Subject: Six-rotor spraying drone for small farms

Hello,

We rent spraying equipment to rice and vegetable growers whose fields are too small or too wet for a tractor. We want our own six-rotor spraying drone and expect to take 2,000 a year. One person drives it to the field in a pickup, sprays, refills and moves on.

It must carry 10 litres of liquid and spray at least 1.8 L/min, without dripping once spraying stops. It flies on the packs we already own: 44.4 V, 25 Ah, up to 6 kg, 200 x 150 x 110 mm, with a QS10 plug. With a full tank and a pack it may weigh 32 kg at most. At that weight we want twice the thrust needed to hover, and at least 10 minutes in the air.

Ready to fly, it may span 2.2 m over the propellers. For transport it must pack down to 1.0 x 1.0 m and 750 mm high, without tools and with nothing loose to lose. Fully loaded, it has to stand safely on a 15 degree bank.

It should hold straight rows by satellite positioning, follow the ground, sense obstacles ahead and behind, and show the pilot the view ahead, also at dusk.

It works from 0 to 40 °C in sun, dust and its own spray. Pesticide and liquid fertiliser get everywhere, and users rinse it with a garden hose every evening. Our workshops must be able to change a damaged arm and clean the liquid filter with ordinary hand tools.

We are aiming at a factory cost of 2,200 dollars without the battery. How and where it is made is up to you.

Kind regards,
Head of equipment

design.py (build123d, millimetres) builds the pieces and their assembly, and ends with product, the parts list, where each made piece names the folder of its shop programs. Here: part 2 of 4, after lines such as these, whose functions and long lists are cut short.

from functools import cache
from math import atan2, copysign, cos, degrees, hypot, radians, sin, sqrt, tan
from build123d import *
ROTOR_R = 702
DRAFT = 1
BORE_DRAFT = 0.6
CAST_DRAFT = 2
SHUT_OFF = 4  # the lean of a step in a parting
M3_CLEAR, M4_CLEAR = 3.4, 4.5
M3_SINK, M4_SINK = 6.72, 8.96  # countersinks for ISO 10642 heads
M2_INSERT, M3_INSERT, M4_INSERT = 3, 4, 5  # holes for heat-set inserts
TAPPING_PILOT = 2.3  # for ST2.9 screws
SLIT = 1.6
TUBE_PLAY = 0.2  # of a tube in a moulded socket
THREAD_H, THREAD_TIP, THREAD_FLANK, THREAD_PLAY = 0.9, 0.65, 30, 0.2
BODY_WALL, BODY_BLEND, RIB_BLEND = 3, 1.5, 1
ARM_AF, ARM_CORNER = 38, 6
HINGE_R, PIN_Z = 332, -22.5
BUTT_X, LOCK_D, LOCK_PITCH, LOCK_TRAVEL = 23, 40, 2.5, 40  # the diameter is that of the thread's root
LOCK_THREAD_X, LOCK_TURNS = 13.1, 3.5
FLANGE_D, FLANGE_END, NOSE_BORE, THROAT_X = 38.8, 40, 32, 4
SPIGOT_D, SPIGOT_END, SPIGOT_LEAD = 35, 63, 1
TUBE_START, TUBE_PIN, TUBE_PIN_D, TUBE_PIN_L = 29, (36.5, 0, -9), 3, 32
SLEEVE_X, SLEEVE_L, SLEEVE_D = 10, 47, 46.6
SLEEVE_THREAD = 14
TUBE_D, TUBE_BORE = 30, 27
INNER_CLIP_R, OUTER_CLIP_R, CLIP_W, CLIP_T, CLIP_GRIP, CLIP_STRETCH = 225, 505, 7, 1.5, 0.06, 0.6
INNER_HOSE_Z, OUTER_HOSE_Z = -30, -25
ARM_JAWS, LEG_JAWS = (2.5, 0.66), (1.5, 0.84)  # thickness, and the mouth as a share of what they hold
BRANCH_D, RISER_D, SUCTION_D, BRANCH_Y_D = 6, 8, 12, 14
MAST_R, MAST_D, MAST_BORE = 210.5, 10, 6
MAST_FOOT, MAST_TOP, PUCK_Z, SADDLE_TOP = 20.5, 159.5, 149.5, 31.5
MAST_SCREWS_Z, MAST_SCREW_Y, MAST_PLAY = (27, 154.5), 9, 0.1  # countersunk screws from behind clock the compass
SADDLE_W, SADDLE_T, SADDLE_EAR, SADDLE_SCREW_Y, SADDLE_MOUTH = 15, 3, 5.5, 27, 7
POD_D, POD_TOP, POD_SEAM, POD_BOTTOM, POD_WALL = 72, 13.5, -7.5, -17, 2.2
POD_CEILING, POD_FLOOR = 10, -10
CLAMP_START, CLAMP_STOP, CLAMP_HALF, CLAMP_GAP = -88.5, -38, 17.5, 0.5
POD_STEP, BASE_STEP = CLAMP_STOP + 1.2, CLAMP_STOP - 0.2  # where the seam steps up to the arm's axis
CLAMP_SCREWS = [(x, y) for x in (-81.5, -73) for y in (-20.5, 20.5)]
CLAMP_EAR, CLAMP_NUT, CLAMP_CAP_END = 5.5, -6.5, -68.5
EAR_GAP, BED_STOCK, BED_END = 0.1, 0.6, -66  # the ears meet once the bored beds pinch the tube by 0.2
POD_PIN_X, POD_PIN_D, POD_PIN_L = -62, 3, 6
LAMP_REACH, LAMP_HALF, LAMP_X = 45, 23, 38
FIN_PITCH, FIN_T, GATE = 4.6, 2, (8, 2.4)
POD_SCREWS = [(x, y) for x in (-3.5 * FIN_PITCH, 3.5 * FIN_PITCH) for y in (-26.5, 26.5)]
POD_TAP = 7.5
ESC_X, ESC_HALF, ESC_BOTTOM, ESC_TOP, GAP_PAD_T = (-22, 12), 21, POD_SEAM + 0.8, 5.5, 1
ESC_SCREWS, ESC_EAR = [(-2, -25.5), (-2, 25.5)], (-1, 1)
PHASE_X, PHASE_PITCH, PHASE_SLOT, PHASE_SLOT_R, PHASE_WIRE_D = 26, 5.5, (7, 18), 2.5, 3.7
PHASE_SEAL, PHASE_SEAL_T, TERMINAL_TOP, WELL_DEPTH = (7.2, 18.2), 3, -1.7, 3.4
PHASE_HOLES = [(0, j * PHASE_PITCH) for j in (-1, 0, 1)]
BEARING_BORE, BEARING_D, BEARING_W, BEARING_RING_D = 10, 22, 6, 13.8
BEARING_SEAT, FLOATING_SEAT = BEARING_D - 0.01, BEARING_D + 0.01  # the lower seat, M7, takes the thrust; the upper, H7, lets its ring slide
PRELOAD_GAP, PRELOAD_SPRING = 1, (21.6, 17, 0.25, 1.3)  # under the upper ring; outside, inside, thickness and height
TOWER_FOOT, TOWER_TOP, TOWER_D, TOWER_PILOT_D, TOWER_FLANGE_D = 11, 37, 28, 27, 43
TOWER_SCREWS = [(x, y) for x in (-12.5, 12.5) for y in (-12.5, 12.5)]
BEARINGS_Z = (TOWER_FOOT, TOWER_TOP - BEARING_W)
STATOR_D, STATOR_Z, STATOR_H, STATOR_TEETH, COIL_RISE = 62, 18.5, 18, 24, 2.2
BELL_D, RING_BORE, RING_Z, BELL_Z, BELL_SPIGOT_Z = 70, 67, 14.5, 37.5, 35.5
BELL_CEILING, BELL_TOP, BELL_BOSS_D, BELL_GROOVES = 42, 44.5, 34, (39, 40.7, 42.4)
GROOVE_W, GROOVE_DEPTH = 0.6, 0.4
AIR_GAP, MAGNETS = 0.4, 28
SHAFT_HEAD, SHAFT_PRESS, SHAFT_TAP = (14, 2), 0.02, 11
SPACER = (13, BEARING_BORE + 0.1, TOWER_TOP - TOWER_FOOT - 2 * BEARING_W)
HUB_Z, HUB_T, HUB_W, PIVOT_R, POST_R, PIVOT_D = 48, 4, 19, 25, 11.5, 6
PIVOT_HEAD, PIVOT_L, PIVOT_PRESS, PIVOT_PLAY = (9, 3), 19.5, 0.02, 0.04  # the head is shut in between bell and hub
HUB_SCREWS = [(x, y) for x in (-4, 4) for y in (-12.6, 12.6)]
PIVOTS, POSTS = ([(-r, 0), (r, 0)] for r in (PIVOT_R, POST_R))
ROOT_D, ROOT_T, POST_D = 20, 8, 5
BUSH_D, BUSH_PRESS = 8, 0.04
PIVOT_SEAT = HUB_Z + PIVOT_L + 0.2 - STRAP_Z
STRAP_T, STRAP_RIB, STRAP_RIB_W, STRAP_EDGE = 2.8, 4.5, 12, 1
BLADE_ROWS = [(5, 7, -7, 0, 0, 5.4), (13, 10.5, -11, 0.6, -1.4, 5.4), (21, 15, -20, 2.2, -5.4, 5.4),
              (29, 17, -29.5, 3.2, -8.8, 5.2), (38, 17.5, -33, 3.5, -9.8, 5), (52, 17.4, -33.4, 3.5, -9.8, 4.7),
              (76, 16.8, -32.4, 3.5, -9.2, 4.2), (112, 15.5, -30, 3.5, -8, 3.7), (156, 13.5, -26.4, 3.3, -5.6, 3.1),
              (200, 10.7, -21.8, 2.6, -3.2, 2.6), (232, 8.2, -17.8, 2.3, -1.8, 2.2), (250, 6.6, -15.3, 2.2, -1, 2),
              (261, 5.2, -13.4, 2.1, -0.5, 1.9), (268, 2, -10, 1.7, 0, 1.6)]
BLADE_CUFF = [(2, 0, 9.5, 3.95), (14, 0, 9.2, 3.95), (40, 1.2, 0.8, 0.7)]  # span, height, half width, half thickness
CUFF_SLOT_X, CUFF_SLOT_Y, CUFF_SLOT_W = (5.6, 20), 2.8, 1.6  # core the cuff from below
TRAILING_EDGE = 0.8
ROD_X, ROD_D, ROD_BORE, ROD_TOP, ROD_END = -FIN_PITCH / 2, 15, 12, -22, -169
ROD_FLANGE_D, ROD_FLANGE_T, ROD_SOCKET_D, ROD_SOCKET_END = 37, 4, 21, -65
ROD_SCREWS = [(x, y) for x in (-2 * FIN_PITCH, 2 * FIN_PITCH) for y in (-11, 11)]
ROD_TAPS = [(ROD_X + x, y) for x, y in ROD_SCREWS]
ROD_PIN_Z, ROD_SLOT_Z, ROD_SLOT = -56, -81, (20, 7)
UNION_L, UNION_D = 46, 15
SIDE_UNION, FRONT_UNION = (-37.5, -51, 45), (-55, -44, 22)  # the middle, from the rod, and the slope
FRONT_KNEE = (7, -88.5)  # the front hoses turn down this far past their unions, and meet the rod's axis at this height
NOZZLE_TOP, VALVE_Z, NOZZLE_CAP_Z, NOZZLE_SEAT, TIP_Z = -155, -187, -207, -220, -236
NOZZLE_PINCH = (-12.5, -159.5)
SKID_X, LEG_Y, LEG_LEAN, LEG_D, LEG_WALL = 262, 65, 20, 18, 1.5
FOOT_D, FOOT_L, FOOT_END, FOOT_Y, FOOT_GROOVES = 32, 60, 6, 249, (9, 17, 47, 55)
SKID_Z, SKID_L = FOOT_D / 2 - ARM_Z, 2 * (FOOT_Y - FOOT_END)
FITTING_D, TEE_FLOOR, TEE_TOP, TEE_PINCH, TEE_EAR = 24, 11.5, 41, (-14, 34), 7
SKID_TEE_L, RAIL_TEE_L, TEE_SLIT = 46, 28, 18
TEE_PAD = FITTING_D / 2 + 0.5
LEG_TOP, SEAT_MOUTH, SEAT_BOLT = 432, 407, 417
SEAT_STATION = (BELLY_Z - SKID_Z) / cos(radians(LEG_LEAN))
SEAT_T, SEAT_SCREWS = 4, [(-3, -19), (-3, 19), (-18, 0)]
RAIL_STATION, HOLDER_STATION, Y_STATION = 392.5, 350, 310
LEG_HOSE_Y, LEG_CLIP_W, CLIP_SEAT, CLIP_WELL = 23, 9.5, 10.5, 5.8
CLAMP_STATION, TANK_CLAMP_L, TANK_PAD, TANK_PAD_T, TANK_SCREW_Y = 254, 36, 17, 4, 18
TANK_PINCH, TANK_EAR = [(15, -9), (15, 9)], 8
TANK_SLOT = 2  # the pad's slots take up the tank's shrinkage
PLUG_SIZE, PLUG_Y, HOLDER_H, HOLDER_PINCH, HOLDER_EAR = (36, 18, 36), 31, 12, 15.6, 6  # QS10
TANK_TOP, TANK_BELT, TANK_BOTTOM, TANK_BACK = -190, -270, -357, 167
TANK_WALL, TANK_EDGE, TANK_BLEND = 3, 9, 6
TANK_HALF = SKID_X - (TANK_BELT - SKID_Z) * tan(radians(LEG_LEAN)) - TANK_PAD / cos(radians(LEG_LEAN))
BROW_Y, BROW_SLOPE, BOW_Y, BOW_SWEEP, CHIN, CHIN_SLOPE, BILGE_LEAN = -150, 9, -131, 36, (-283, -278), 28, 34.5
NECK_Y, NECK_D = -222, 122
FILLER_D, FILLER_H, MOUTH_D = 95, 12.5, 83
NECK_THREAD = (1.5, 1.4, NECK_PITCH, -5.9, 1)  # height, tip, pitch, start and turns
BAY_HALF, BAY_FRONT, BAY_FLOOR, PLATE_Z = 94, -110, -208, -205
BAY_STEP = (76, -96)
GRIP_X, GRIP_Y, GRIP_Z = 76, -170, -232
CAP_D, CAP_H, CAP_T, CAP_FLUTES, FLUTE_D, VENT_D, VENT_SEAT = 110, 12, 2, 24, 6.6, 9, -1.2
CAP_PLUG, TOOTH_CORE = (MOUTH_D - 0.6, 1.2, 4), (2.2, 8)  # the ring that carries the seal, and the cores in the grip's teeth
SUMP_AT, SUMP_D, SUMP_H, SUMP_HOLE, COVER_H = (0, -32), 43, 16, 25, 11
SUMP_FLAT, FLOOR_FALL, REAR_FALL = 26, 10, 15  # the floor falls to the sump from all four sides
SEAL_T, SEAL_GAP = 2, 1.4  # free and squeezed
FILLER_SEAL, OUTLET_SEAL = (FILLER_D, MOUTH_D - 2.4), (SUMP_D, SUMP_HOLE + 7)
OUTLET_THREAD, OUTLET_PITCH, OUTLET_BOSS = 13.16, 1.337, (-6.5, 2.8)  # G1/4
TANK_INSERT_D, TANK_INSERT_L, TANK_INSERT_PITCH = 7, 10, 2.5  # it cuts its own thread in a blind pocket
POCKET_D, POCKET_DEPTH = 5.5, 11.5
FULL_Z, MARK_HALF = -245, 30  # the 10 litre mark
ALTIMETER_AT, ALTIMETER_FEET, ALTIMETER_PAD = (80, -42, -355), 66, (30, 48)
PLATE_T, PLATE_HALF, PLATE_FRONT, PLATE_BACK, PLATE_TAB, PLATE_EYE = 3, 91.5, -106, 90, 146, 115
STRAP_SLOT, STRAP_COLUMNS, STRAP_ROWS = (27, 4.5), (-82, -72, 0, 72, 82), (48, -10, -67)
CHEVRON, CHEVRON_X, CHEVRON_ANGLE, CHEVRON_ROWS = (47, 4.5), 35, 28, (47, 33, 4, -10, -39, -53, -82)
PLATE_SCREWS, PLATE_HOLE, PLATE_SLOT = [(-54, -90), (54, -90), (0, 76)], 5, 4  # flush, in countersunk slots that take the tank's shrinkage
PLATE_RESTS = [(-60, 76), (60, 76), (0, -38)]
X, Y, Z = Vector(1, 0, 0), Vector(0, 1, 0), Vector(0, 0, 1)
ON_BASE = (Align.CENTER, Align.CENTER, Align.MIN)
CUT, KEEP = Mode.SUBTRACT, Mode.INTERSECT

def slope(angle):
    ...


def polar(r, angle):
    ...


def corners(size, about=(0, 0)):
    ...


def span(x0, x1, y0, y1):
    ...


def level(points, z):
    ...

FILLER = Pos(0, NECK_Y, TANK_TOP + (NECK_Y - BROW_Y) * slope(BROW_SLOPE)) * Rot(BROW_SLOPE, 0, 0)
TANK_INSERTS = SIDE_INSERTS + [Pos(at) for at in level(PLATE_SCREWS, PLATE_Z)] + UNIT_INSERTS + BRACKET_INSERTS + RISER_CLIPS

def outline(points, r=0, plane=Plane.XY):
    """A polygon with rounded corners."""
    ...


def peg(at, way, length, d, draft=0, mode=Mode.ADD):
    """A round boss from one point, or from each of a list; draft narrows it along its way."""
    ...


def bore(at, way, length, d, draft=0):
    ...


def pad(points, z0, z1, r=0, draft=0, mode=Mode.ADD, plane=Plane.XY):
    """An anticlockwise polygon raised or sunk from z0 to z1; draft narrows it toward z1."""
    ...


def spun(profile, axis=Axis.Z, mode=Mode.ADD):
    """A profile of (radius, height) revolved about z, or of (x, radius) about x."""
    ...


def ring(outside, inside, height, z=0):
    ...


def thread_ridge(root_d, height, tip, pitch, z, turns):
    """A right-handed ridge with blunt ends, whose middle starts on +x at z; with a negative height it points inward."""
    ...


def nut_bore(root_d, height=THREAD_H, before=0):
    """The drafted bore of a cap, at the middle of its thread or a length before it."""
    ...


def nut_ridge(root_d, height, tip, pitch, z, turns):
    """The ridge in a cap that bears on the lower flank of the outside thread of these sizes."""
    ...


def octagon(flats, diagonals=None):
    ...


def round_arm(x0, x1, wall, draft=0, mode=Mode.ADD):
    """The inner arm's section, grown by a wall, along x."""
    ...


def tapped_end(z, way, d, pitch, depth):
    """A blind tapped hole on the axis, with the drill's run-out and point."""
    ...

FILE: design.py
def make_lock_sleeve():
    """A union nut: it screws onto the yoke's nose, and its conical shoulder centres it and draws the tongue's flange home."""
    r, shoulder = SLEEVE_D / 2, FLANGE_END - SLEEVE_X
    ridge = nut_ridge(LOCK_D, THREAD_H, THREAD_TIP, LOCK_PITCH, LOCK_THREAD_X - SLEEVE_X, LOCK_TURNS)
    with BuildPart() as sleeve:
        with BuildSketch(Plane.XZ):
            with BuildLine():
                Polyline((19.8, 44), (19.6, SLEEVE_L), (0, SLEEVE_L), (0, 0), (r, 0), (r - 0.6, 34))
                RadiusArc((r - 0.6, 34), (19.8, 44), -19)
            make_face()
        revolve(axis=Axis.Z)
        bore((0, 0, 0), Z, shoulder - 0.15, LOCK_D + 0.6, DRAFT)
        bore((0, 0, shoulder - 0.15), Z, 3, FLANGE_D + 0.3, 45)
        bore((0, 0, 0), Z, 1, nut_bore(LOCK_D) + 1, 45)
        bore((0, 0, shoulder), Z, SLEEVE_L - shoulder, SPIGOT_D + 0.3, -BORE_DRAFT)
        bore((0, 0, 0), Z, SLEEVE_THREAD, nut_bore(LOCK_D, before=5), DRAFT)
        bore((0, 0, SLEEVE_THREAD), Z, 5, nut_bore(LOCK_D, before=5 - SLEEVE_THREAD), 15)
        # four fields of grip flutes
        flutes = [polar(r + 0.3, field + 7.5 * k) for field in range(0, 360, 90) for k in range(-3, 4)]
        bore(level(flutes, 3), Z, 38, 1.6, -BORE_DRAFT)
        add(ridge)
    return sleeve.part


OUTER_ARM_L = ROTOR_R + CLAMP_STOP - HINGE_R - TUBE_START


def make_outer_arm():
    with BuildPart() as tube:
        spun(span(0, OUTER_ARM_L, TUBE_BORE / 2, TUBE_D / 2), Axis.X)
        bore(Vector(TUBE_PIN) - (TUBE_START, TUBE_D, 0), Y, 2 * TUBE_D, TUBE_PIN_D + 0.1)
        bore((OUTER_ARM_L + POD_PIN_X - CLAMP_STOP, 0, 0), Z, TUBE_D, POD_PIN_D + 0.05)
    return tube.part


def jaws(reach, held_d, width, thickness, share):
    """Sprung jaws on the -y side, with a lead-in."""
    mouth, lips = share * held_d / 2, -reach - held_d / 2 - 3
    for way in (1, -1):
        peg((0, -reach, 0), Z * way, width / 2, held_d + 2 * thickness, DRAFT)
        pad(corners((held_d + 2 * thickness - 1, held_d / 2 + 3), (0, -reach - held_d / 4 - 1.5)), 0, way * width / 2, draft=DRAFT)
    for way in (1, -1):
        pad([(-held_d / 2, lips - 0.1), (held_d / 2, lips - 0.1), (mouth, lips + 2.5), (mouth, -reach), (-mouth, -reach), (-mouth, lips + 2.5)],
            0, way * width / 2, draft=-DRAFT, mode=CUT)
    bore((0, -reach, -width), Z, 2 * width, held_d - CLIP_GRIP)


def arm_clip(tube_d, reach):
    """A band that is stretched over a round tube or, with no diameter, over the inner arm."""
    with BuildPart() as band:
        for way in (1, -1):
            if tube_d:
                peg((0, 0, 0), Z * way, CLIP_W / 2, tube_d + 2 * CLIP_T, DRAFT)
            else:
                pad(octagon(ARM_AF + 2 * CLIP_T), 0, way * CLIP_W / 2, ARM_CORNER + CLIP_T, DRAFT)
            pad(span(-1.2, 1.2, -reach, 0), 0, way * CLIP_W / 2, draft=DRAFT)
        jaws(reach, BRANCH_D, CLIP_W, *ARM_JAWS)
        if tube_d:
            bore((0, 0, -CLIP_W), Z, 2 * CLIP_W, tube_d - CLIP_STRETCH)
        else:
            pad(octagon(ARM_AF - CLIP_STRETCH), -CLIP_W, CLIP_W, ARM_CORNER, mode=CUT)
    return band.part


def make_branch_clip():
    """A saddle on the front of a rear leg, screwed on through the floor of its jaws"""
    half = LEG_CLIP_W / 2
    with BuildPart() as clip:
        for way in (1, -1):
            pad(span(-half, half, -LEG_HOSE_Y, 0), 0, way * half, draft=DRAFT)
        jaws(LEG_HOSE_Y, BRANCH_Y_D, LEG_CLIP_W, *LEG_JAWS)
        Hole(LEG_D / 2)
        bore((0, -CLIP_SEAT, 0), -Y, LEG_HOSE_Y - CLIP_SEAT, CLIP_WELL, -DRAFT)
        bore((0, 0, 0), -Y, CLIP_SEAT, 3)
    return clip.part


def make_inner_clip():
    return arm_clip(None, -INNER_HOSE_Z)


def make_outer_clip():
    return arm_clip(TUBE_D, -OUTER_HOSE_Z)


def saddle(hole, draft=0):
    """Half of the mast's clamp round the side arm."""
    with BuildPart() as half:
        round_arm(-SADDLE_W, SADDLE_W, SADDLE_T)
        pad(corners((2 * SADDLE_W, 80)), 0, SADDLE_EAR)
        pad(corners((SADDLE_W, 2 * SADDLE_SCREW_Y + 10)), CLAMP_GAP, 30, 4, DRAFT, KEEP)
        round_arm(-SADDLE_W, SADDLE_W, 0, mode=CUT)
        pad(corners((2 * SADDLE_W, ARM_AF - 0.1)), SADDLE_MOUTH, 0, draft=-CAST_DRAFT, mode=CUT)
        bore([(0, j * SADDLE_SCREW_Y, 0) for j in (-1, 1)], Z, SADDLE_EAR, hole, draft)
    return half.part


def mast_screw_seat(z):
    bore((0, MAST_SCREW_Y, z), -Y, MAST_SCREW_Y, M3_CLEAR)
    bore((0, MAST_SCREW_Y, z), -Y, 2, M3_SINK, 45)


def make_mast_saddle(machined=True):
    half = saddle(M3_CLEAR - 0.2, -CAST_DRAFT)
    with BuildPart() as top:
        add(half)
        peg((0, 0, ARM_AF / 2 + 1), Z, SADDLE_TOP - ARM_AF / 2 - 1, SADDLE_W - 1, DRAFT)
        pad(span(-4.5, 4.5, 0, MAST_SCREW_Y + 0.1), ARM_AF / 2 + 1, SADDLE_TOP, draft=DRAFT)
        bore((0, 0, ARM_AF / 2), Z, MAST_FOOT - ARM_AF / 2, MAST_BORE + 1, -CAST_DRAFT)
        bore((0, 0, MAST_FOOT), Z, SADDLE_TOP - MAST_FOOT, *((MAST_D + MAST_PLAY, 0) if machined else (MAST_D - 1.4, -CAST_DRAFT)))
        if machined:
            mast_screw_seat(MAST_SCREWS_Z[0])
    return top.part


def make_mast_strap():
    return saddle(M3_INSERT)


def make_mast():
    with BuildPart() as mast:
        peg((0, 0, 0), Z, MAST_TOP - MAST_FOOT, MAST_D)
        chamfer(mast.edges(), 0.6)
        Hole(MAST_BORE / 2)
        bore([(0, 0, z - MAST_FOOT) for z in MAST_SCREWS_Z], Y, MAST_D, 3)
    return mast.part


# ---------------------------------------------------------------- motor pod

def pod_flare():
    """The plan of the blend from the tube clamp to the drum."""
    return [(CLAMP_STOP, -CLAMP_HALF - 1.5), (-22, -27.5), (-22, 27.5), (CLAMP_STOP, CLAMP_HALF + 1.5)]


def lamp_housing(wall):
    """The bulge at the pod's outer end, or the room in it."""
    reach = LAMP_REACH - wall
    with BuildPart() as bulge:
        spun([(0, POD_SEAM), (reach, POD_SEAM), (reach - 0.5, 4.5 - wall / 2), (POD_D / 2 - 1 - wall, 12 - wall), (0, 12 - wall)])
        pad(span(10, 60, wall - LAMP_HALF, LAMP_HALF - wall), POD_SEAM, POD_TOP, draft=CAST_DRAFT, mode=KEEP)
    return bulge.part


def gate_land(z):
    """A flat at the seam, where the gate breaks off"""
    pad(span(LAMP_REACH - 1, LAMP_REACH + 0.1, -GATE[0] / 2, GATE[0] / 2), POD_SEAM, z)


def clamp_ears(z0, z1):
    pad(span(CLAMP_SCREWS[0][0] - 4.5, CLAMP_SCREWS[-1][0] + 4.5, CLAMP_SCREWS[0][1] - 4, CLAMP_SCREWS[-1][1] + 4), z0, z1, 3.5, CAST_DRAFT)


def finned_cradle(x0, x1):
    """The half shell under the arm."""
    with BuildPart() as cradle:
        peg((x0, 0, 0), X, x1 - x0, TUBE_D + 4)
        for x in (CLAMP_START + 1.6 + k * FIN_PITCH for k in range(11)):
            if x0 < x - FIN_T / 2 and x + FIN_T / 2 < x1:
                spun([(x - FIN_T / 2, 16), (x + FIN_T / 2, 16), (x + 0.6, 18.6), (x - 0.6, 18.6)], Axis.X)
        split(bisect_by=Plane.XY.offset(-EAR_GAP), keep=Keep.BOTTOM)
        pad([(-18.6, CLAMP_NUT), (18.6, CLAMP_NUT), (18.8, -EAR_GAP), (-18.8, -EAR_GAP)], x0, x1, plane=Plane.YZ)
    return cradle.part


def make_clamp_cap(machined=True):
    """Pinches the arm against the pod, apart from the seam of the pod's base."""
    cradle = finned_cradle(CLAMP_START, CLAMP_CAP_END)
    with BuildPart() as cap:
        add(cradle)
        pad(span(CLAMP_START, CLAMP_CAP_END, -30, 30), 0, -20, draft=DRAFT, mode=KEEP)
        clamp_ears(-EAR_GAP, CLAMP_NUT)
        bore((CLAMP_START, 0, 0), X, CLAMP_CAP_END - CLAMP_START, TUBE_D if machined else TUBE_D - BED_STOCK)
        if machined:
            bore(level(CLAMP_SCREWS, 0), -Z, 8, 3)
    return cap.part


def make_pod(machined=True):
    bulge, lamp_room = lamp_housing(0), lamp_housing(POD_WALL)
    roof = [(-CLAMP_HALF, EAR_GAP), (CLAMP_HALF, EAR_GAP), (CLAMP_HALF - 0.3, 7.5), (7, CLAMP_HALF), (-7, CLAMP_HALF), (0.3 - CLAMP_HALF, 7.5)]
    with BuildPart() as bed:
        peg((CLAMP_START, 0, 0), X, BED_END - CLAMP_START, TUBE_D if machined else TUBE_D - BED_STOCK)
        peg((BED_END, 0, 0), X, CLAMP_STOP - BED_END + 1, TUBE_D + TUBE_PLAY)
        pad(span(CLAMP_START - 2, CLAMP_STOP + 0.6, -20, 20), 0, 16, draft=CAST_DRAFT, mode=KEEP)
    with BuildPart() as pod:
        pad(roof, CLAMP_START, CLAMP_STOP + 6, plane=Plane.YZ)
        pad(span(CLAMP_START, 0, -20, 20), 0, 18, draft=CAST_DRAFT, mode=KEEP)
        bore((0, 0, POD_TOP), Z, 5, BELL_D + 1.5, -5)
        peg((0, 0, POD_SEAM), Z, POD_TOP - POD_SEAM, POD_D, DRAFT)
        add(bulge)
        gate_land(POD_SEAM + GATE[1])
        pad(pod_flare(), POD_SEAM, 8, draft=CAST_DRAFT)
        pad(span(CLAMP_START, POD_STEP, -30, 30), POD_SEAM, EAR_GAP, draft=SHUT_OFF, mode=CUT)
        for x, half in ((-36, 18), (-32, 20)):
            pad(corners((FIN_T, 2 * half), (x, 0)), 8, 12, draft=CAST_DRAFT)
        clamp_ears(EAR_GAP, CLAMP_EAR)
        bore((0, 0, POD_SEAM), Z, POD_CEILING - POD_SEAM, POD_D - 2 * POD_WALL, CAST_DRAFT)
        add([lamp_room, bed.part], mode=CUT)
        pad([(-13, POD_SEAM), (13, POD_SEAM), (12, 5), (7, 10), (-7, 10), (-12, 5)], CLAMP_STOP - 1, -25, mode=CUT, plane=Plane.YZ)
        # screw bosses for the base and the speed controller
        peg(level(POD_SCREWS, POD_SEAM), Z, POD_CEILING - POD_SEAM, 7, -CAST_DRAFT)
        peg(level(ESC_SCREWS, ESC_EAR[1]), Z, POD_CEILING - ESC_EAR[1], 7, -CAST_DRAFT)
        pad(corners(PHASE_SLOT, (PHASE_X, 0)), POD_TOP, POD_CEILING - 1, PHASE_SLOT_R, 3, CUT)
        if machined:
            bore((0, 0, POD_CEILING), Z, 5, TOWER_PILOT_D)
            bore(level(TOWER_SCREWS, POD_CEILING), Z, 5, M3_CLEAR)
            for d, depth in ((3, POD_TAP), (2.5, POD_TAP + 2)):
                bore(level(POD_SCREWS, POD_SEAM) + level(ESC_SCREWS, ESC_EAR[1]), Z, depth, d)
            bore((POD_PIN_X, 0, 0), Z, CLAMP_HALF, POD_PIN_D - 0.02)
        else:
            bore((0, 0, POD_CEILING), Z, 5, TOWER_PILOT_D - 0.8, -3)
        bore(level(CLAMP_SCREWS, EAR_GAP), Z, CLAMP_EAR, M3_CLEAR, -CAST_DRAFT)
    return pod.part


def make_pod_base(machined=True):
    cradle = finned_cradle(CLAMP_CAP_END + 0.5, BASE_STEP)
    with BuildPart() as sink:
        peg((0, 0, POD_SEAM), -Z, POD_SEAM - POD_BOTTOM, POD_D, CAST_DRAFT)
        pad(pod_flare(), POD_SEAM, POD_BOTTOM, draft=CAST_DRAFT)
        for k in range(-7, 6):
            pad(corners((FIN_PITCH - FIN_T + 0.4, 90), (k * FIN_PITCH, 0)), POD_BOTTOM, POD_FLOOR, draft=3, mode=CUT)
    with BuildPart() as chin:
        peg((0, 0, POD_SEAM), -Z, 7, 2 * LAMP_REACH, CAST_DRAFT)
        pad(span(25.5, 60, -LAMP_HALF, LAMP_HALF), POD_SEAM, POD_BOTTOM, draft=CAST_DRAFT, mode=KEEP)
    with BuildPart() as base:
        add(cradle)
        pad(span(BASE_STEP, 0, -30, 30), POD_SEAM, 0, draft=-SHUT_OFF, mode=CUT)
        pad([(-8, -16.8), (8, -16.8), (16, POD_SEAM), (-16, POD_SEAM)], BASE_STEP - 0.6, BASE_STEP + 2, plane=Plane.YZ)
        add(sink.part)
        pad(span(27, 60, -30, 30), POD_BOTTOM, POD_SEAM - 7, draft=3, mode=CUT)
        add(chin.part)
        gate_land(POD_SEAM - GATE[1])
        bore((CLAMP_START, 0, 0), X, CLAMP_STOP - CLAMP_START, TUBE_D + 2 * TUBE_PLAY)
        # the lamp's well and window, and the bosses for a drop rod
        pad([(28, -20), (37, -20), (42.5, -7), (42.5, 7), (37, 20), (28, 20)], POD_SEAM, POD_SEAM - 5, 2, 3, CUT)
        pad(corners((5.6, 20.6), (LAMP_X, 0)), POD_SEAM - 5, POD_BOTTOM, 2, -3, CUT)
        peg(level(ROD_TAPS, POD_FLOOR), -Z, POD_FLOOR - POD_BOTTOM, 8.6, CAST_DRAFT)
        for x, y in POD_SCREWS:
            pad(corners((2 * FIN_PITCH - 3, 16), (x, y + (4 if y > 0 else -4))), POD_BOTTOM, POD_FLOOR, draft=3, mode=CUT)
        bore(level(POD_SCREWS, POD_SEAM), -Z, 3, M3_CLEAR, -CAST_DRAFT)
        bore(level(ROD_TAPS, POD_BOTTOM), Z, 6, 2.4, CAST_DRAFT)
        if machined:
            bore(level(ROD_TAPS, POD_SEAM), -Z, 10, 3)
    return base.part


# ---------------------------------------------------------------- motor

def make_motor_tower():
    seat, upper, land, ledge = BEARING_SEAT / 2, FLOATING_SEAT / 2, BEARING_D / 2 - 1.5, BEARINGS_Z[1] - PRELOAD_GAP
    with BuildPart() as tower:
        spun([(seat + 0.3, TOWER_FOOT), (TOWER_PILOT_D / 2 - 0.42, TOWER_FOOT), (TOWER_PILOT_D / 2 - 0.02, TOWER_FOOT + 0.4),
              (TOWER_PILOT_D / 2 - 0.02, POD_TOP), (TOWER_FLANGE_D / 2, POD_TOP), (TOWER_FLANGE_D / 2, STATOR_Z),
              (TOWER_D / 2 - 0.02, STATOR_Z), (TOWER_D / 2 - 0.02, TOWER_TOP - 0.5), (TOWER_D / 2 - 0.52, TOWER_TOP),
              (upper + 0.3, TOWER_TOP), (upper, TOWER_TOP - 0.3), (upper, ledge), (land, ledge),
              (land, TOWER_FOOT + BEARING_W), (seat, TOWER_FOOT + BEARING_W), (seat, TOWER_FOOT + 0.3)])
        bore(level(TOWER_SCREWS, POD_TOP), Z, STATOR_Z - POD_TOP, 3)
    return tower.part


def make_bearing_spacer():
    """The shaft's screw clamps both inner rings and the bell through it"""
    return ring(*SPACER)


SHAFT_END = TOWER_FOOT + 0.5
SHAFT_PROFILE = [(BEARING_BORE / 2 - 0.4, SHAFT_END), (BEARING_BORE / 2, SHAFT_END + 0.4), (BEARING_BORE / 2, TOWER_TOP + 0.5),
                 ((BEARING_BORE + SHAFT_PRESS) / 2, TOWER_TOP + 1), ((BEARING_BORE + SHAFT_PRESS) / 2, HUB_Z),
                 (SHAFT_HEAD[0] / 2 - 0.02, HUB_Z), (SHAFT_HEAD[0] / 2 - 0.02, HUB_Z + SHAFT_HEAD[1])]


def make_motor_shaft():
    """Its head takes the thrust from the bell and centres the propeller hub."""
    with BuildPart() as shaft:
        spun([(0, SHAFT_END), *SHAFT_PROFILE, (0, HUB_Z + SHAFT_HEAD[1])])
        tapped_end(SHAFT_END, 1, 6, 1, SHAFT_TAP)
    return shaft.part


def make_motor_bell(machined=True):
    """As cast it has stock on rim, nose and bore, and a longer boss to be chucked by."""
    r, nose, rim = BELL_D / 2, BEARING_RING_D / 2 - 0.2, STATOR_D / 2 + 1.5 * AIR_GAP
    under = [(nose + 0.3, 41), (15, 41), (16, BELL_CEILING), (rim - 1.4, BELL_CEILING), (rim - 0.3, BELL_CEILING - 1)]
    with BuildPart() as bell:
        if machined:
            spun([(BEARING_BORE / 2, TOWER_TOP), (nose, TOWER_TOP), *under, (rim, BELL_SPIGOT_Z),
                  (RING_BORE / 2 - 0.02, BELL_SPIGOT_Z), (RING_BORE / 2 - 0.02, BELL_Z), (r, BELL_Z), (r, BELL_TOP),
                  (BELL_BOSS_D / 2, BELL_TOP), (BELL_BOSS_D / 2, HUB_Z), (BEARING_BORE / 2 + 0.5, HUB_Z), (BEARING_BORE / 2, HUB_Z - 0.5)])
            for z in BELL_GROOVES:
                spun(span(r - GROOVE_DEPTH, r + 1, z, z + GROOVE_W), mode=CUT)
            bore(level(HUB_SCREWS, HUB_Z), -Z, 8, 3)
        else:
            spun([(4.4, TOWER_TOP - 0.5), (nose - 0.04, TOWER_TOP - 0.5), *under, (rim + 0.03, BELL_SPIGOT_Z - 0.5),
                  (r + 0.7, BELL_SPIGOT_Z - 0.5), (r + 0.4, BELL_TOP + 0.4), (BELL_BOSS_D / 2 + 0.7, BELL_TOP + 0.4),
                  (BELL_BOSS_D / 2 + 0.4, HUB_Z + 5.5), (13.6, HUB_Z + 5.5), (13.2, HUB_Z + 0.5), (4, HUB_Z + 0.5)])
        # ribs, which also fan the windings
        for turn in range(0, 360, 60):
            pad(span(14, rim, -1, 1), BELL_CEILING + 0.5, 39.8, draft=3, plane=Plane.XY.rotated((0, 0, turn + 30)))
    return bell.part


def make_stator():
    with BuildPart() as stator:
        with BuildSketch(Plane.XY.offset(STATOR_Z)):
            Circle(STATOR_D / 2)
            with PolarLocations(STATOR_D / 2 - 4, STATOR_TEETH, 180 / STATOR_TEETH):
                Rectangle(10, 1, mode=CUT)
            Circle(TOWER_D / 2, mode=CUT)
        extrude(amount=STATOR_H)
        with Locations((0, 0, STATOR_Z + STATOR_H / 2)), PolarLocations(PHASE_X, STATOR_TEETH):
            Box(7, 4.6, STATOR_H + 2 * COIL_RISE)
    return stator.part


def make_magnet_ring():
    face = STATOR_D / 2 + AIR_GAP
    with BuildPart() as rotor:
        spun(span(RING_BORE / 2, BELL_D / 2, RING_Z, BELL_Z))
        with Locations((0, 0, STATOR_Z)), PolarLocations(face + 1.25, MAGNETS):
            Box(2.5, 5.8, BELL_SPIGOT_Z - STATOR_Z - 0.2, align=ON_BASE)
    return rotor.part


def make_speed_controller():
    """A potted block with a navigation lamp. The phase leads pass through it, and are soldered in a well on the pod's open side."""
    with BuildPart() as esc:
        pad(span(*ESC_X, -ESC_HALF, ESC_HALF), ESC_BOTTOM, ESC_TOP, 3)
        pad(corners((9, 2 * ESC_SCREWS[1][1] + 8), (ESC_SCREWS[1][0], 0)), *ESC_EAR, 3)
        bore(level(ESC_SCREWS, ESC_EAR[0]), Z, 3, M3_CLEAR)
        pad(span(ESC_X[1], LAMP_X + 2.5, -11, 11), ESC_BOTTOM, TERMINAL_TOP)
        pad(corners(PHASE_SLOT, (PHASE_X, 0)), ESC_BOTTOM, ESC_BOTTOM + WELL_DEPTH, 2, mode=CUT)
        bore([(PHASE_X, y, ESC_BOTTOM) for _, y in PHASE_HOLES], Z, TERMINAL_TOP - ESC_BOTTOM, 2.4)
        pad(corners((5, 20), (LAMP_X, 0)), ESC_BOTTOM, POD_SEAM - 7, 2)
    return esc.part


def slab(points, height, r=0):
    with BuildPart() as piece:
        pad(points, 0, height, r)
    return piece.part


def make_phase_seal():
    """Shuts the pod's slot round the three phase leads"""
    with BuildPart() as seal:
        pad(corners(PHASE_SEAL), 0, PHASE_SEAL_T, PHASE_SLOT_R)
        bore(level(PHASE_HOLES, 0), Z, PHASE_SEAL_T, PHASE_WIRE_D)
    return seal.part


# ---------------------------------------------------------------- propeller

def strap_plan(width):
    with BuildSketch() as plan:
        SlotCenterToCenter(2 * PIVOT_R, width)
    return plan.sketch


def hub_plan():
    lobes = outline([(-18, -5), (-6.5, -16.2), (6.5, -16.2), (18, -5), (18, 5), (6.5, 16.2), (-6.5, 16.2), (-18, 5)], 3)
    with BuildSketch() as plan:
        SlotCenterToCenter(2 * PIVOT_R, HUB_W)
        add(lobes)
        fillet([v for v in plan.vertices() if abs(abs(v.Y) - HUB_W / 2) < 0.01 and abs(v.X) < PIVOT_R - 1], 8)
    return plan.sketch

def make_propeller_hub():
    plan = hub_plan()
    with BuildPart() as hub:
        extrude(plan, HUB_T)
        Hole(SHAFT_HEAD[0] / 2)
        for spots, d in ((HUB_SCREWS, M3_CLEAR), (POSTS, 3), (PIVOTS, PIVOT_D)):
            bore(level(spots, 0), Z, HUB_T, d)
    return hub.part


def make_propeller_strap():
    """Bears the upper ends of the blade pins."""
    steps = [(strap_plan(HUB_W), STRAP_T), (strap_plan(STRAP_RIB_W), STRAP_RIB)]
    with BuildPart() as strap:
        for plan, height in steps:
            extrude(plan, height)
            fillet(strap.edges().group_by(Axis.Z)[-1], STRAP_EDGE)
        bore(level(POSTS, 0), Z, STRAP_RIB, M3_CLEAR)
        bore(level(PIVOTS, 0), Z, PIVOT_SEAT, PIVOT_D)
    return strap.part


PIVOT_PROFILE = [((PIVOT_D - PIVOT_PLAY) / 2 - 0.3, PIVOT_L), ((PIVOT_D - PIVOT_PLAY) / 2, PIVOT_L - 0.3), ((PIVOT_D - PIVOT_PLAY) / 2, HUB_T + 0.5),
                 ((PIVOT_D + PIVOT_PRESS) / 2, HUB_T), ((PIVOT_D + PIVOT_PRESS) / 2, 0), (PIVOT_HEAD[0] / 2, 0), (PIVOT_HEAD[0] / 2, -PIVOT_HEAD[1])]


def make_blade_pin():
    """Pressed up through the hub as far as its head."""
    with BuildPart() as pin:
        spun([(0, PIVOT_L), *PIVOT_PROFILE, (0, -PIVOT_HEAD[1])])
    return pin.part


def wave_washer(outside, inside, thickness, height):
    r = outside / 2 + 0.1
    with BuildPart() as spring:
        with BuildSketch(Plane.XZ):
            with BuildLine():
                for z in (0, thickness):
                    ThreePointArc((-r, z), (0, z + height - thickness), (r, z))
                for x in (-r, r):
                    Line((x, 0), (x, thickness))
            make_face()
        extrude(amount=r + 1, both=True)
        spun(span(inside / 2, outside / 2, -1, height + 1), mode=KEEP)
    return spring.part


def camber_point(row, along, lift=0, hand=1):
    """A point of a blade section: along the chord from the leading edge (0 to 1), and above the camber line."""
    x, lead, trail, lead_z, trail_z, _ = row
    camber = 0.14 * (lead - trail - 12) * along * (1 - along)
    return Vector(x, hand * (lead + (trail - lead) * along), lead_z + (trail_z - lead_z) * along + camber + lift)


def aerofoil(row):
    """A round-nosed section with a blunt trailing edge."""
    points = []
    for k in range(-8, 9):
        along = 1 - cos(radians(90 * k / 8))
        half = 1.3 * (row[5] - TRAILING_EDGE / 3) * sqrt(along) * (1 - along) + along * TRAILING_EDGE / 2
        points.append(camber_point(row, along, half if k > 0 else -half))
    return Face(Wire([Edge.make_spline(points, parameters=list(range(len(points)))), Edge.make_line(points[-1], points[0])]))


CUFF_SLOTS = [span(*CUFF_SLOT_X, y - CUFF_SLOT_W / 2, y + CUFF_SLOT_W / 2) for y in (-CUFF_SLOT_Y, CUFF_SLOT_Y)]


@cache
def make_blade_ccw():
    with BuildPart() as blade:
        loft([aerofoil(row) for row in BLADE_ROWS])
        for way in (Z, -Z):
            peg((0, 0, 0), way, ROOT_T / 2, ROOT_D, DRAFT)
        # the pointed cuff that leads the root into the blade
        for x, z, wide, high in BLADE_CUFF:
            with BuildSketch(Plane.YZ.offset(x)), Locations((0, z)):
                Ellipse(wide, high)
        loft(ruled=True)
        for slot in CUFF_SLOTS:
            pad(slot, 0, -ROOT_T, 0.7, -DRAFT, CUT)
        Hole((BUSH_D - BUSH_PRESS) / 2)
    return blade.part


def make_blade_cw():
    other = make_blade_ccw()
    with BuildPart() as blade:
        add(other)
        mirror(about=Plane.XZ, mode=Mode.REPLACE)
    return blade.part


# ---------------------------------------------------------------- drop rods and nozzles

def make_rod_flange(machined=True):
    with BuildPart() as flange:
        peg((0, 0, POD_BOTTOM), -Z, ROD_FLANGE_T, ROD_FLANGE_D, 3)
        peg((0, 0, POD_BOTTOM), -Z, POD_BOTTOM - ROD_SOCKET_END, ROD_SOCKET_D + 0.6, BORE_DRAFT)
        bore((0, 0, ROD_TOP), -Z, ROD_TOP - ROD_SOCKET_END, ROD_D + 0.2, -0.5)
        bore((0, 0, POD_BOTTOM), -Z, POD_BOTTOM - ROD_TOP, ROD_BORE + 0.4, 3)
        bore(level(ROD_SCREWS, POD_BOTTOM), -Z, ROD_FLANGE_T, M3_CLEAR)
        if machined:
            bore((0, 0, ROD_PIN_Z), X, ROD_SOCKET_D, 3)
    return flange.part


def make_drop_rod():
    with BuildPart() as rod:
        spun(span(ROD_BORE / 2, ROD_D / 2, ROD_END, ROD_TOP))
        with BuildSketch(Plane.YZ), Locations((0, ROD_SLOT_Z)):
            SlotOverall(*ROD_SLOT, rotation=90)
        extrude(amount=-ROD_D, mode=CUT)
        bore((0, 0, ROD_PIN_Z), X, ROD_D, TAPPING_PILOT)
    return rod.part


PUSH_IN, COLLET_DEPTH = 15, 14  # depth of a 6 mm hose, and of the larger ones, in a push-in fitting


def union_axis(x, z, angle):
    """A union's middle, and its way toward the rod."""
    return Vector(x, 0, z), Vector(cos(radians(angle)), 0, -sin(radians(angle)))


def nozzle_hose(middle, way, *knees):
    """From the union through the rod's slot, and down the rod into the nozzle."""
    start = middle + way * (UNION_L / 2 - PUSH_IN)
    with BuildPart() as hose:
        with BuildLine():
            FilletPolyline(start, *knees, (0, 0, ROD_END - 10), radius=4 * BRANCH_D)
        with BuildSketch(Plane(start, z_dir=way)):
            Circle(BRANCH_D / 2)
            Circle(BRANCH_D / 2 - 1, mode=CUT)
        sweep()
    return hose.part


def make_nozzle_hose():
    middle, way = union_axis(*SIDE_UNION)
    return nozzle_hose(middle, way, middle - way * (middle.X / way.X))


def make_front_nozzle_hose():
    middle, way = union_axis(*FRONT_UNION)
    return nozzle_hose(middle, way, middle + way * (UNION_L / 2 + FRONT_KNEE[0]), Z * FRONT_KNEE[1])


def make_union():
    r, end = UNION_D / 2, UNION_L / 2 - 4
    half = [(r - 1.5, 3), (r, 4), (r, end), (BRANCH_D / 2, end), (BRANCH_D / 2, UNION_L / 2 - PUSH_IN), (2, UNION_L / 2 - PUSH_IN)]
    with BuildPart() as union:
        spun(half + [(x, -z) for x, z in reversed(half)])
        peg((0, -r, 0), Y, UNION_D, 5)
    return union.part


def make_union_collar():
    with BuildPart() as collar:
        spun([(BRANCH_D / 2, 0), (5, 0), (5, 1), (7.2, 1), (7.2, 3), (6, 4), (BRANCH_D / 2, 4)])
    return collar.part


def bayonet_lugs(mode):
    pad(corners((23, 5)), NOZZLE_CAP_Z - 5, NOZZLE_CAP_Z - 9, mode=mode)


def make_nozzle_body():
    """Clamp collar, diaphragm anti-drip valve and bayonet spigot."""
    with BuildPart() as nozzle:
        spun([(0, NOZZLE_TOP), (9.5, NOZZLE_TOP), (9.5, ROD_END - 1), (8, ROD_END - 1), (8, NOZZLE_CAP_Z + 3), (10.5, NOZZLE_CAP_Z + 2),
              (10.5, NOZZLE_CAP_Z), (8.5, NOZZLE_CAP_Z), (8.5, NOZZLE_SEAT), (0, NOZZLE_SEAT)])
        pad(corners((20, 22)), ROD_END - 1, ROD_END - 4, 3)
        bayonet_lugs(Mode.ADD)
        peg((8.5, 0, VALVE_Z), -X, 22, 20)
        pad(span(7, 10, -0.8, 0.8), VALVE_Z - 12, ROD_END - 2)
        peg((-12, 0, VALVE_Z), -X, 16, 29)
        peg((-28, 0, VALVE_Z), -X, 12, 16)
        chamfer(nozzle.edges().group_by(Axis.X)[0], 1)
        peg([(-19, y, VALVE_Z + z) for y, z in (polar(14.3, a) for a in range(0, 360, 60))], -X, 9, 3)
        pad(span(NOZZLE_PINCH[0] - 4, -7, NOZZLE_PINCH[1] - 4, NOZZLE_TOP), -4.5, 4.5, 2, plane=Plane.XZ)
        bore((0, 0, NOZZLE_TOP), -Z, NOZZLE_TOP - ROD_END, ROD_D)
        pad(span(-20, 0, -0.5, 0.5), NOZZLE_TOP, ROD_END + 2, mode=CUT)
        bore((NOZZLE_PINCH[0], 0, NOZZLE_PINCH[1]), Y, 5, M3_CLEAR)
        bore((NOZZLE_PINCH[0], 0, NOZZLE_PINCH[1]), -Y, 5, 3)
        bore((0, 0, ROD_END), -Z, 10, BRANCH_D)
        bore((0, 0, ROD_END), -Z, ROD_END - NOZZLE_SEAT, 4)
    return nozzle.part


def make_nozzle_cap():
    with BuildPart() as cap:
        spun([(0, NOZZLE_CAP_Z), (13.5, NOZZLE_CAP_Z), (15, NOZZLE_CAP_Z - 1.5), (15, -222), (11.5, -223.5), (11.5, -229), (9.5, -231), (0, -231)])
        pad([(-19, -226), (19, -226), (19, -211), (14, -208.5), (-14, -208.5), (-19, -211)], -1.5, 1.5, 1, plane=Plane.YZ)
        bore((0, 0, NOZZLE_CAP_Z), -Z, NOZZLE_CAP_Z - NOZZLE_SEAT + 2, 17)
        bore((0, 0, NOZZLE_SEAT), -Z, 12, 11)
        bayonet_lugs(CUT)
    return cap.part


def make_fan_tip():
    """Its slot lies along x: each tip is turned in its cap, by the flats, until the fan stands across the track."""
    with BuildPart() as tip:
        spun([(2, NOZZLE_SEAT), (7.5, NOZZLE_SEAT), (7.5, NOZZLE_SEAT - 2), (5.5, NOZZLE_SEAT - 2), (5.5, TIP_Z + 2), (4, TIP_Z),
              (0.5, TIP_Z), (0.5, TIP_Z + 3), (2, TIP_Z + 4.5)])
        pad([(-1.2, TIP_Z), (1.2, TIP_Z), (0, TIP_Z + 2.5)], -6, 6, mode=CUT, plane=Plane.YZ)
        for j in (-1, 1):
            pad(corners((12, 4), (0, j * 6)), TIP_Z, TIP_Z + 4.5, mode=CUT)
    return tip.part


# ---------------------------------------------------------------- landing gear

def gear_tube(z0, z1):
    spun(span(LEG_D / 2 - LEG_WALL, LEG_D / 2, z0, z1))


def make_leg():
    with BuildPart() as leg:
        gear_tube(TEE_FLOOR, LEG_TOP)
        bore((0, -LEG_D, SEAT_BOLT), Y, 2 * LEG_D, 4.2)
        bore((0, 0, RAIL_STATION), Y, LEG_D, TAPPING_PILOT)
        bore((0, 0, Y_STATION), -Y, LEG_D, TAPPING_PILOT)
    return leg.part


def make_skid():
    with BuildPart() as skid:
        gear_tube(-SKID_L / 2, SKID_L / 2)
        bore([(0, 0, end * LEG_Y) for end in (-1, 1)], Y, LEG_D, TAPPING_PILOT)
    return skid.part


def make_rail():
    with BuildPart() as rail:
        gear_tube(TEE_FLOOR - LEG_Y, LEG_Y - TEE_FLOOR)
    return rail.part


def tee(length):
    """A sleeve along y with a locating screw, and a slit socket along z with a pinch screw."""
    y, z = TEE_PINCH
    with BuildPart() as fitting:
        peg((0, -length / 2, 0), Y, length, FITTING_D)
        peg((0, 0, 0), Z, TEE_TOP, FITTING_D - 0.6)
        fillet(fitting.edges(Select.NEW), BODY_BLEND)
        peg((0, 0, -LEG_D / 2), -Z, TEE_PAD - LEG_D / 2, 8, 5)
        for i in (-1, 1):
            pad(span(y - 4.2, -8, z - 4.2, z + 4.2), 0, i * TEE_EAR, 3, DRAFT, plane=Plane.YZ)
        bore((0, -length / 2, 0), Y, length, LEG_D + TUBE_PLAY)
        bore((0, 0, TEE_FLOOR), Z, TEE_TOP, LEG_D)
        bore((0, 0, TEE_TOP), -Z, 0.6, LEG_D + 1.2, 45)
        pad(span(-SLIT / 2, SLIT / 2, -25, 0), TEE_TOP - TEE_SLIT, TEE_TOP, mode=CUT)
        bore((0, y, z), X, TEE_EAR, M3_CLEAR)
        bore((0, y, z), -X, TEE_EAR, M3_INSERT)
        bore((0, 0, 0), -Z, TEE_PAD, 3)
    return fitting.part


def make_skid_tee():
    return tee(SKID_TEE_L)


def make_rail_tee():
    return tee(RAIL_TEE_L)


LEG_DOWN = Vector(sin(radians(LEG_LEAN)), 0, -cos(radians(LEG_LEAN)))


def seat_face(y):
    """The height of the flange's drafted underside."""
    return abs(y) * slope(BORE_DRAFT) - SEAT_T


def make_leg_seat(machined=True):
    bolt = LEG_DOWN * (SEAT_STATION - SEAT_BOLT)
    with BuildPart() as seat:
        pad([(-24, -5), (-8, -25), (2, -25), (13, -7), (13, 7), (2, 25), (-8, 25), (-24, 5)], 0, -SEAT_T, 5, 3)
        pad([(26, 0), (-26, 0), *[(y, seat_face(y)) for y in (-26, 0, 26)]], -30, 30, mode=KEEP, plane=Plane.YZ)
        peg(LEG_DOWN * -6, LEG_DOWN, SEAT_STATION - SEAT_MOUTH + 6, FITTING_D)
        split(bisect_by=Plane.XY, keep=Keep.BOTTOM)
        for j in (-1, 1):
            peg(bolt + Y * (j * 8), Y * j, TEE_PAD - 8, 10, 3)
        bore(LEG_DOWN * (SEAT_STATION - LEG_TOP), LEG_DOWN, 40, LEG_D + TUBE_PLAY)
        bore(LEG_DOWN * -5, LEG_DOWN, 15, 15.5, 3)
        bore(bolt - Y * TEE_PAD, Y, 2 * TEE_PAD, 4.2)
        if machined:
            bore(level(SEAT_SCREWS, 0), -Z, SEAT_T, M4_CLEAR)
    return seat.part


def make_tank_clamp():
    """A slit sleeve on the leg, with a pad that the tank's side is screwed to."""
    half, back = TANK_CLAMP_L / 2, TANK_PAD_T - TANK_PAD
    with BuildPart() as clamp:
        peg((0, 0, -half), Z, TANK_CLAMP_L, FITTING_D)
        pad([(-TANK_PAD, -24), (back - 0.9, -24), (back - 0.4, 0), (back - 0.9, 24), (-TANK_PAD, 24)], -half, half)
        pad([(-TANK_PAD, -24), (back, -24), (back, -13), (back + 0.3, 0), (back, 13), (back, 24), (-TANK_PAD, 24)], -4.5, 4.5)
        pad(span(back - 1, -10, -2.2, 2.2), -half, half)
        for j in (-1, 1):
            for z in (1.5 - half, half - 1.5):
                pad(span(back - 2, -6, z - 1.3, z + 1.3), 0, j * 9, draft=DRAFT, plane=Plane.XZ)
            for x, z in TANK_PINCH:
                peg((x, 0, z), Y * j, TANK_EAR, 10, DRAFT)
                pad(span(6, x, z - 4, z + 4), 0, j * TANK_EAR, draft=DRAFT, plane=Plane.XZ)
        pad([(y, i * (half - abs(y) * slope(DRAFT))) for i in (-1, 1) for y in (25 * i, 0, -25 * i)], -25, 25, mode=KEEP, plane=Plane.YZ)
        Hole(LEG_D / 2)
        pad(span(0, 25, -SLIT / 2, SLIT / 2), -half, half, mode=CUT)
        bore([(x, 0, z) for x, z in TANK_PINCH], Y, TANK_EAR, M4_CLEAR)
        bore([(x, 0, z) for x, z in TANK_PINCH], -Y, TANK_EAR, M4_INSERT)
        with BuildSketch(Plane.YZ.offset(-TANK_PAD)), GridLocations(2 * TANK_SCREW_Y, 0, 2, 1):
            SlotCenterToCenter(TANK_SLOT, M4_CLEAR)
        extrude(amount=TANK_PAD_T, mode=CUT)
    return clamp.part


def make_foot():
    with BuildPart() as foot:
        peg((0, 0, 0), Z, FOOT_L, FOOT_D)
        fillet(foot.edges(), 3)
        for z in FOOT_GROOVES:
            spun([(FOOT_D / 2 - 0.8, z - 0.4), (FOOT_D / 2, z - 0.8), (FOOT_D / 2, z + 0.8), (FOOT_D / 2 - 0.8, z + 0.4)], mode=CUT)
        bore((0, 0, FOOT_END), Z, FOOT_L, LEG_D - 0.8)
    return foot.part


def make_plug_holder(machined=True):
    """One screw across its slit waist clamps both a rear leg and the battery plug"""
    with BuildPart() as holder:
        for way in (1, -1):
            peg((0, 0, 0), Z * way, HOLDER_H / 2, FITTING_D, DRAFT)
            pad(corners((PLUG_SIZE[0] + 7, PLUG_SIZE[1] + 7), (0, PLUG_Y)), 0, way * HOLDER_H / 2, 5, DRAFT)
            pad(span(-HOLDER_EAR, HOLDER_EAR, 0, PLUG_Y), 0, way * HOLDER_H / 2, draft=BORE_DRAFT)
        for way in (1, -1):
            pad(span(-SLIT / 2, SLIT / 2, 0, PLUG_Y), 0, way * HOLDER_H / 2, draft=-DRAFT, mode=CUT)
        Hole(LEG_D / 2)
        pad(corners(PLUG_SIZE, (0, PLUG_Y)), -HOLDER_H, HOLDER_H, 2, mode=CUT)
        if machined:
            bore((0, HOLDER_PINCH, 0), X, FITTING_D, M3_CLEAR)
            bore((0, HOLDER_PINCH, 0), -X, FITTING_D, M3_INSERT)
    return holder.part


# ---------------------------------------------------------------- tank

def faceted(facets, r, grow):
    """A convex solid within facets of (point, outward normal); edges rounded."""
    with BuildPart() as solid:
        with Locations((0, 0, TANK_BELT)):
            Box(700, 800, 400)
        for at, normal in facets:
            way = Vector(normal).normalized()
            split(bisect_by=Plane(Vector(at) - way * r, z_dir=way), keep=Keep.BOTTOM)
        offset(amount=r + grow, kind=Kind.ARC)
    return solid.part


def both_sides(facets):
    return facets + [((-p[0], p[1], p[2]), (-n[0], n[1], n[2])) for p, n in facets if n[0]]


def tank_form(wall, stock=0):
    """The shut tank as it leaves the mould, with stock on the crest of the filler's thread, or the room in it."""
    brow = ((0, BROW_Y, TANK_TOP), (0, -slope(BROW_SLOPE), 1))
    chin = ((0, *CHIN), (0, -slope(CHIN_SLOPE), -1))
    hull = faceted(both_sides([
        ((0, 0, TANK_TOP), (0, 0, 1)), ((0, 0, TANK_BOTTOM), (0, 0, -1)), ((0, TANK_BACK, TANK_BELT), (0, 1, 0)), brow, chin,
        ((0, NECK_Y - 10, 0), (0, -1, 0)),
        ((TANK_HALF, 0, TANK_BELT), (1, 0, slope(LEG_LEAN))), ((TANK_HALF, 0, TANK_BELT), (1, 0, -slope(BILGE_LEAN))),
        *[((x * SUMP_FLAT, SUMP_AT[1] + y * SUMP_FLAT, TANK_BOTTOM), (x * slope(fall), y * slope(fall), -1))
          for x, y, fall in ((1, 0, FLOOR_FALL), (0, -1, FLOOR_FALL), (0, 1, REAR_FALL))],
        ((TANK_HALF, BOW_Y, 0), (slope(BOW_SWEEP), -1, 0)),
        ((TANK_HALF, 95, 0), (1, 0.9, 0))]), TANK_EDGE, -wall)
    bays = [faceted(both_sides([((0, 0, BAY_FLOOR), (0, 0, -1)), ((half, 0, BAY_FLOOR), (1, 0, -0.06)), ((0, front, BAY_FLOOR), (0, -1, -0.06))]), 3, wall)
            for half, front in ((BAY_HALF, BAY_STEP[1]), (BAY_STEP[0], BAY_FRONT))]
    # a level pad for the altimeter
    shelf = faceted([(ALTIMETER_AT, -Z), (Vector(ALTIMETER_AT) + Z * 40, Z),
                     *[(Vector(ALTIMETER_AT) + way * (i * reach), way * i - Z * 0.2) for way, reach in zip((X, Y), ALTIMETER_PAD) for i in (-1, 1)]],
                    TANK_BLEND, -wall)
    grips = [faceted([((0, 0, GRIP_Z), (0, 0, -1)), ((i * GRIP_X, 0, GRIP_Z), (-i, 0, -0.06)), ((0, GRIP_Y, GRIP_Z), (0, 1, -0.06))],
                     TANK_BLEND, wall) for i in (-1, 1)]
    with BuildPart() as neck:
        peg((0, NECK_Y, TANK_BOTTOM - 20), Z, 200, NECK_D - 2 * wall)
        for at, normal in (brow, chin):
            split(bisect_by=Plane(at, z_dir=normal).offset(-wall - 0.5), keep=Keep.BOTTOM)
        fillet(neck.edges().filter_by(GeomType.LINE, reverse=True), TANK_BLEND - wall)
    with BuildPart() as form:
        add(hull)
        add(bays, mode=CUT)
        fillet(form.edges(Select.NEW), TANK_BLEND - wall)
        for hollow in grips:
            add(hollow, mode=CUT)
            fillet(form.edges(Select.NEW), TANK_BLEND - wall)
        add([neck.part, shelf])
        up = Plane(FILLER).z_dir
        for foot, way, height, d in ((FILLER.position, up, FILLER_H, FILLER_D), (Vector(*SUMP_AT, TANK_BOTTOM), -Z, SUMP_H, SUMP_D)):
            peg(foot - way * 10, way, height + 10 - wall, d - 2 * wall)
            peg(foot - way * (wall + 1), way, 1.5 + 0.55 * wall, d + 3 - 0.9 * wall, 45)
        fillet(form.edges().group_by(Axis.Z)[0], 1.2)
        # pads lift the battery plate, so that straps pass under it
        for spots, d in ((PLATE_RESTS, 20), (PLATE_SCREWS, 11)):
            peg(level(spots, PLATE_Z - wall), -Z, PLATE_Z - BAY_FLOOR, d - wall * 0.8, -45)
        with Locations(*TANK_INSERTS):
            add(insert_pocket(wall), mode=CUT)
        if not wall:
            pad([(TANK_BACK - 0.4, FULL_Z), (TANK_BACK, FULL_Z - 1), (TANK_BACK, FULL_Z + 1)], -MARK_HALF, MARK_HALF, mode=CUT, plane=Plane.YZ)
            add([FILLER * Pos(0, 0, FILLER_H) * neck_thread(FILLER_D, stock),
                 Pos(*SUMP_AT, TANK_BOTTOM - SUMP_H) * Rot(180, 0, 0) * neck_thread(SUMP_D)])
    return form.part


def neck_thread(d, stock=0):
    """One turn, under a sealing face at z = 0."""
    height, tip, *run = NECK_THREAD
    return thread_ridge(d, height + stock, tip - 2 * stock * slope(THREAD_FLANK), *run)


def cap_room(d, depth):
    """The threaded inside of a cap for such a neck, under the face that presses the seal."""
    ridge = Pos(0, 0, -SEAL_GAP) * nut_ridge(d, *NECK_THREAD)
    with BuildPart() as room:
        peg((0, 0, 0), -Z, depth, nut_bore(d, NECK_THREAD[0], -7), -DRAFT)
        fillet(room.edges().group_by(Axis.Z)[-1], RIB_BLEND)
        add(ridge, mode=CUT)
    return room.part


def insert_pocket(wall):
    """The blind pocket for an insert under its mouth at z = 0, or the boss that grows over it."""
    with BuildPart() as pocket:
        peg((0, 0, 0), -Z, POCKET_DEPTH + wall, POCKET_D + 2 * wall)
        if wall:
            fillet(pocket.edges().group_by(Axis.Z)[0], wall)
    return pocket.part


def make_tank_insert():
    return ring(TANK_INSERT_D, 4, TANK_INSERT_L, -TANK_INSERT_L)


def make_tank():
    outside, room = tank_form(0), tank_form(TANK_WALL)
    with BuildPart() as tank:
        add(outside)
        add(room, mode=CUT)
        bore(FILLER.position, Plane(FILLER).z_dir, FILLER_H + 1, MOUTH_D)
        bore((*SUMP_AT, TANK_BOTTOM), -Z, SUMP_H + 1, SUMP_HOLE)
    return tank.part


def tooth_cores(z):
    return level([polar(CAP_D / 2 - 2.9, k * 360 / CAP_FLUTES) for k in range(CAP_FLUTES)], z)


def make_filler_cap():
    """z = 0 is the face that presses the seal."""
    rim, room, step = CAP_T - CAP_H, cap_room(FILLER_D, CAP_H - CAP_T), 360 / CAP_FLUTES
    plug_d, plug_wall, plug_depth = CAP_PLUG
    with BuildPart() as cap:
        peg((0, 0, rim), Z, CAP_H, CAP_D + 0.4, DRAFT)
        chamfer(cap.edges().group_by(Axis.Z)[-1], 0.4)
        bore(level([polar(CAP_D / 2 + 0.2, (k + 0.5) * step) for k in range(CAP_FLUTES)], rim), Z, CAP_H, FLUTE_D, -DRAFT)
        bore(tooth_cores(rim), Z, TOOTH_CORE[1], TOOTH_CORE[0], DRAFT)
        add(room, mode=CUT)
        peg((0, 0, 0), -Z, plug_depth, plug_d, DRAFT)
        bore((0, 0, 0), -Z, plug_depth, plug_d - 2 * plug_wall, -DRAFT)
        peg((0, 0, 0), -Z, 2 - VENT_SEAT, VENT_D + 4.5, 3)
        bore((0, 0, CAP_T), -Z, CAP_T - VENT_SEAT, VENT_D, 3)
        bore((0, 0, 0), -Z, 4, 4)
    return cap.part


def make_vent_valve():
    """A duckbill that lets air in as the tank empties."""
    with BuildPart() as valve:
        spun([(0.8, 1), (3.5, 1), (3.5, 0), (2, 0), (2, -2), (2.6, -2), (2, -4), (0.9, -8), (0.4, -8), (0.8, -4)])
    return valve.part


def make_filler_seal():
    return ring(*FILLER_SEAL, SEAL_T)


def make_outlet_seal():
    return ring(*OUTLET_SEAL, SEAL_T)


def make_outlet_cover(machined=True):
    """z = 0 is the face that presses the seal"""
    room = cap_room(SUMP_D, COVER_H)
    with BuildPart() as cover:
        peg((0, 0, COVER_H), -Z, COVER_H + CAP_T, SUMP_D + 9, DRAFT)
        peg(level([polar(SUMP_D / 2 + 4.1, a) for a in range(0, 360, 30)], COVER_H), -Z, COVER_H + CAP_T, 3.4, DRAFT)
        add(Rot(180, 0, 0) * room, mode=CUT)
        for way, end in zip((-Z, Z), OUTLET_BOSS):
            peg((0, 0, 0), way, abs(end), 20, DRAFT)
        bore((0, 0, OUTLET_BOSS[0]), Z, 12, *((OUTLET_THREAD, 0) if machined else (11, -DRAFT)))
    return cover.part


def make_strainer():
    with BuildPart() as strainer:
        spun([(10.5, 0), (15, 0), (15, SEAL_GAP), (11.5, SEAL_GAP), (10.5, 32), (0, 32), (0, 31), (9.5, 31)])
        for turn in (0, 60, 120):
            with Locations(Rot(0, 0, turn) * Pos(0, 0, 17)):
                Box(30, 2, 22, mode=CUT)
    return strainer.part


PLATE_SLOTS = [Pos(x, y) * Rot(0, 0, 0 if x else 90) for x, y in PLATE_SCREWS]


def make_battery_plate():
    x, y = BAY_STEP[0] - 4, BAY_STEP[1] + 4
    half = [(x, PLATE_FRONT), (x, y), (PLATE_HALF, y), (PLATE_HALF, PLATE_BACK), (34, PLATE_BACK), (21, PLATE_TAB)]
    blank = outline(half + [(-x, y) for x, y in reversed(half)], 6)
    with BuildPart() as plate:
        with BuildSketch():
            add(blank)
            with Locations(*[(x, y) for x in STRAP_COLUMNS for y in STRAP_ROWS]):
                SlotOverall(*STRAP_SLOT, rotation=90, mode=CUT)
            for i in (-1, 1):
                with Locations(*[(i * CHEVRON_X, y) for y in CHEVRON_ROWS]):
                    SlotOverall(*CHEVRON, rotation=i * CHEVRON_ANGLE, mode=CUT)
            with Locations((0, PLATE_EYE)):
                Circle(11.5, mode=CUT)
        extrude(amount=PLATE_T)
        with BuildSketch(), Locations(*PLATE_SLOTS):
            SlotCenterToCenter(PLATE_SLOT, PLATE_HOLE)
        extrude(amount=PLATE_T, mode=CUT)
        chamfer(plate.edges(Select.LAST).group_by(Axis.Z)[-1], (M4_SINK - PLATE_HOLE) / 2)
    return plate.part
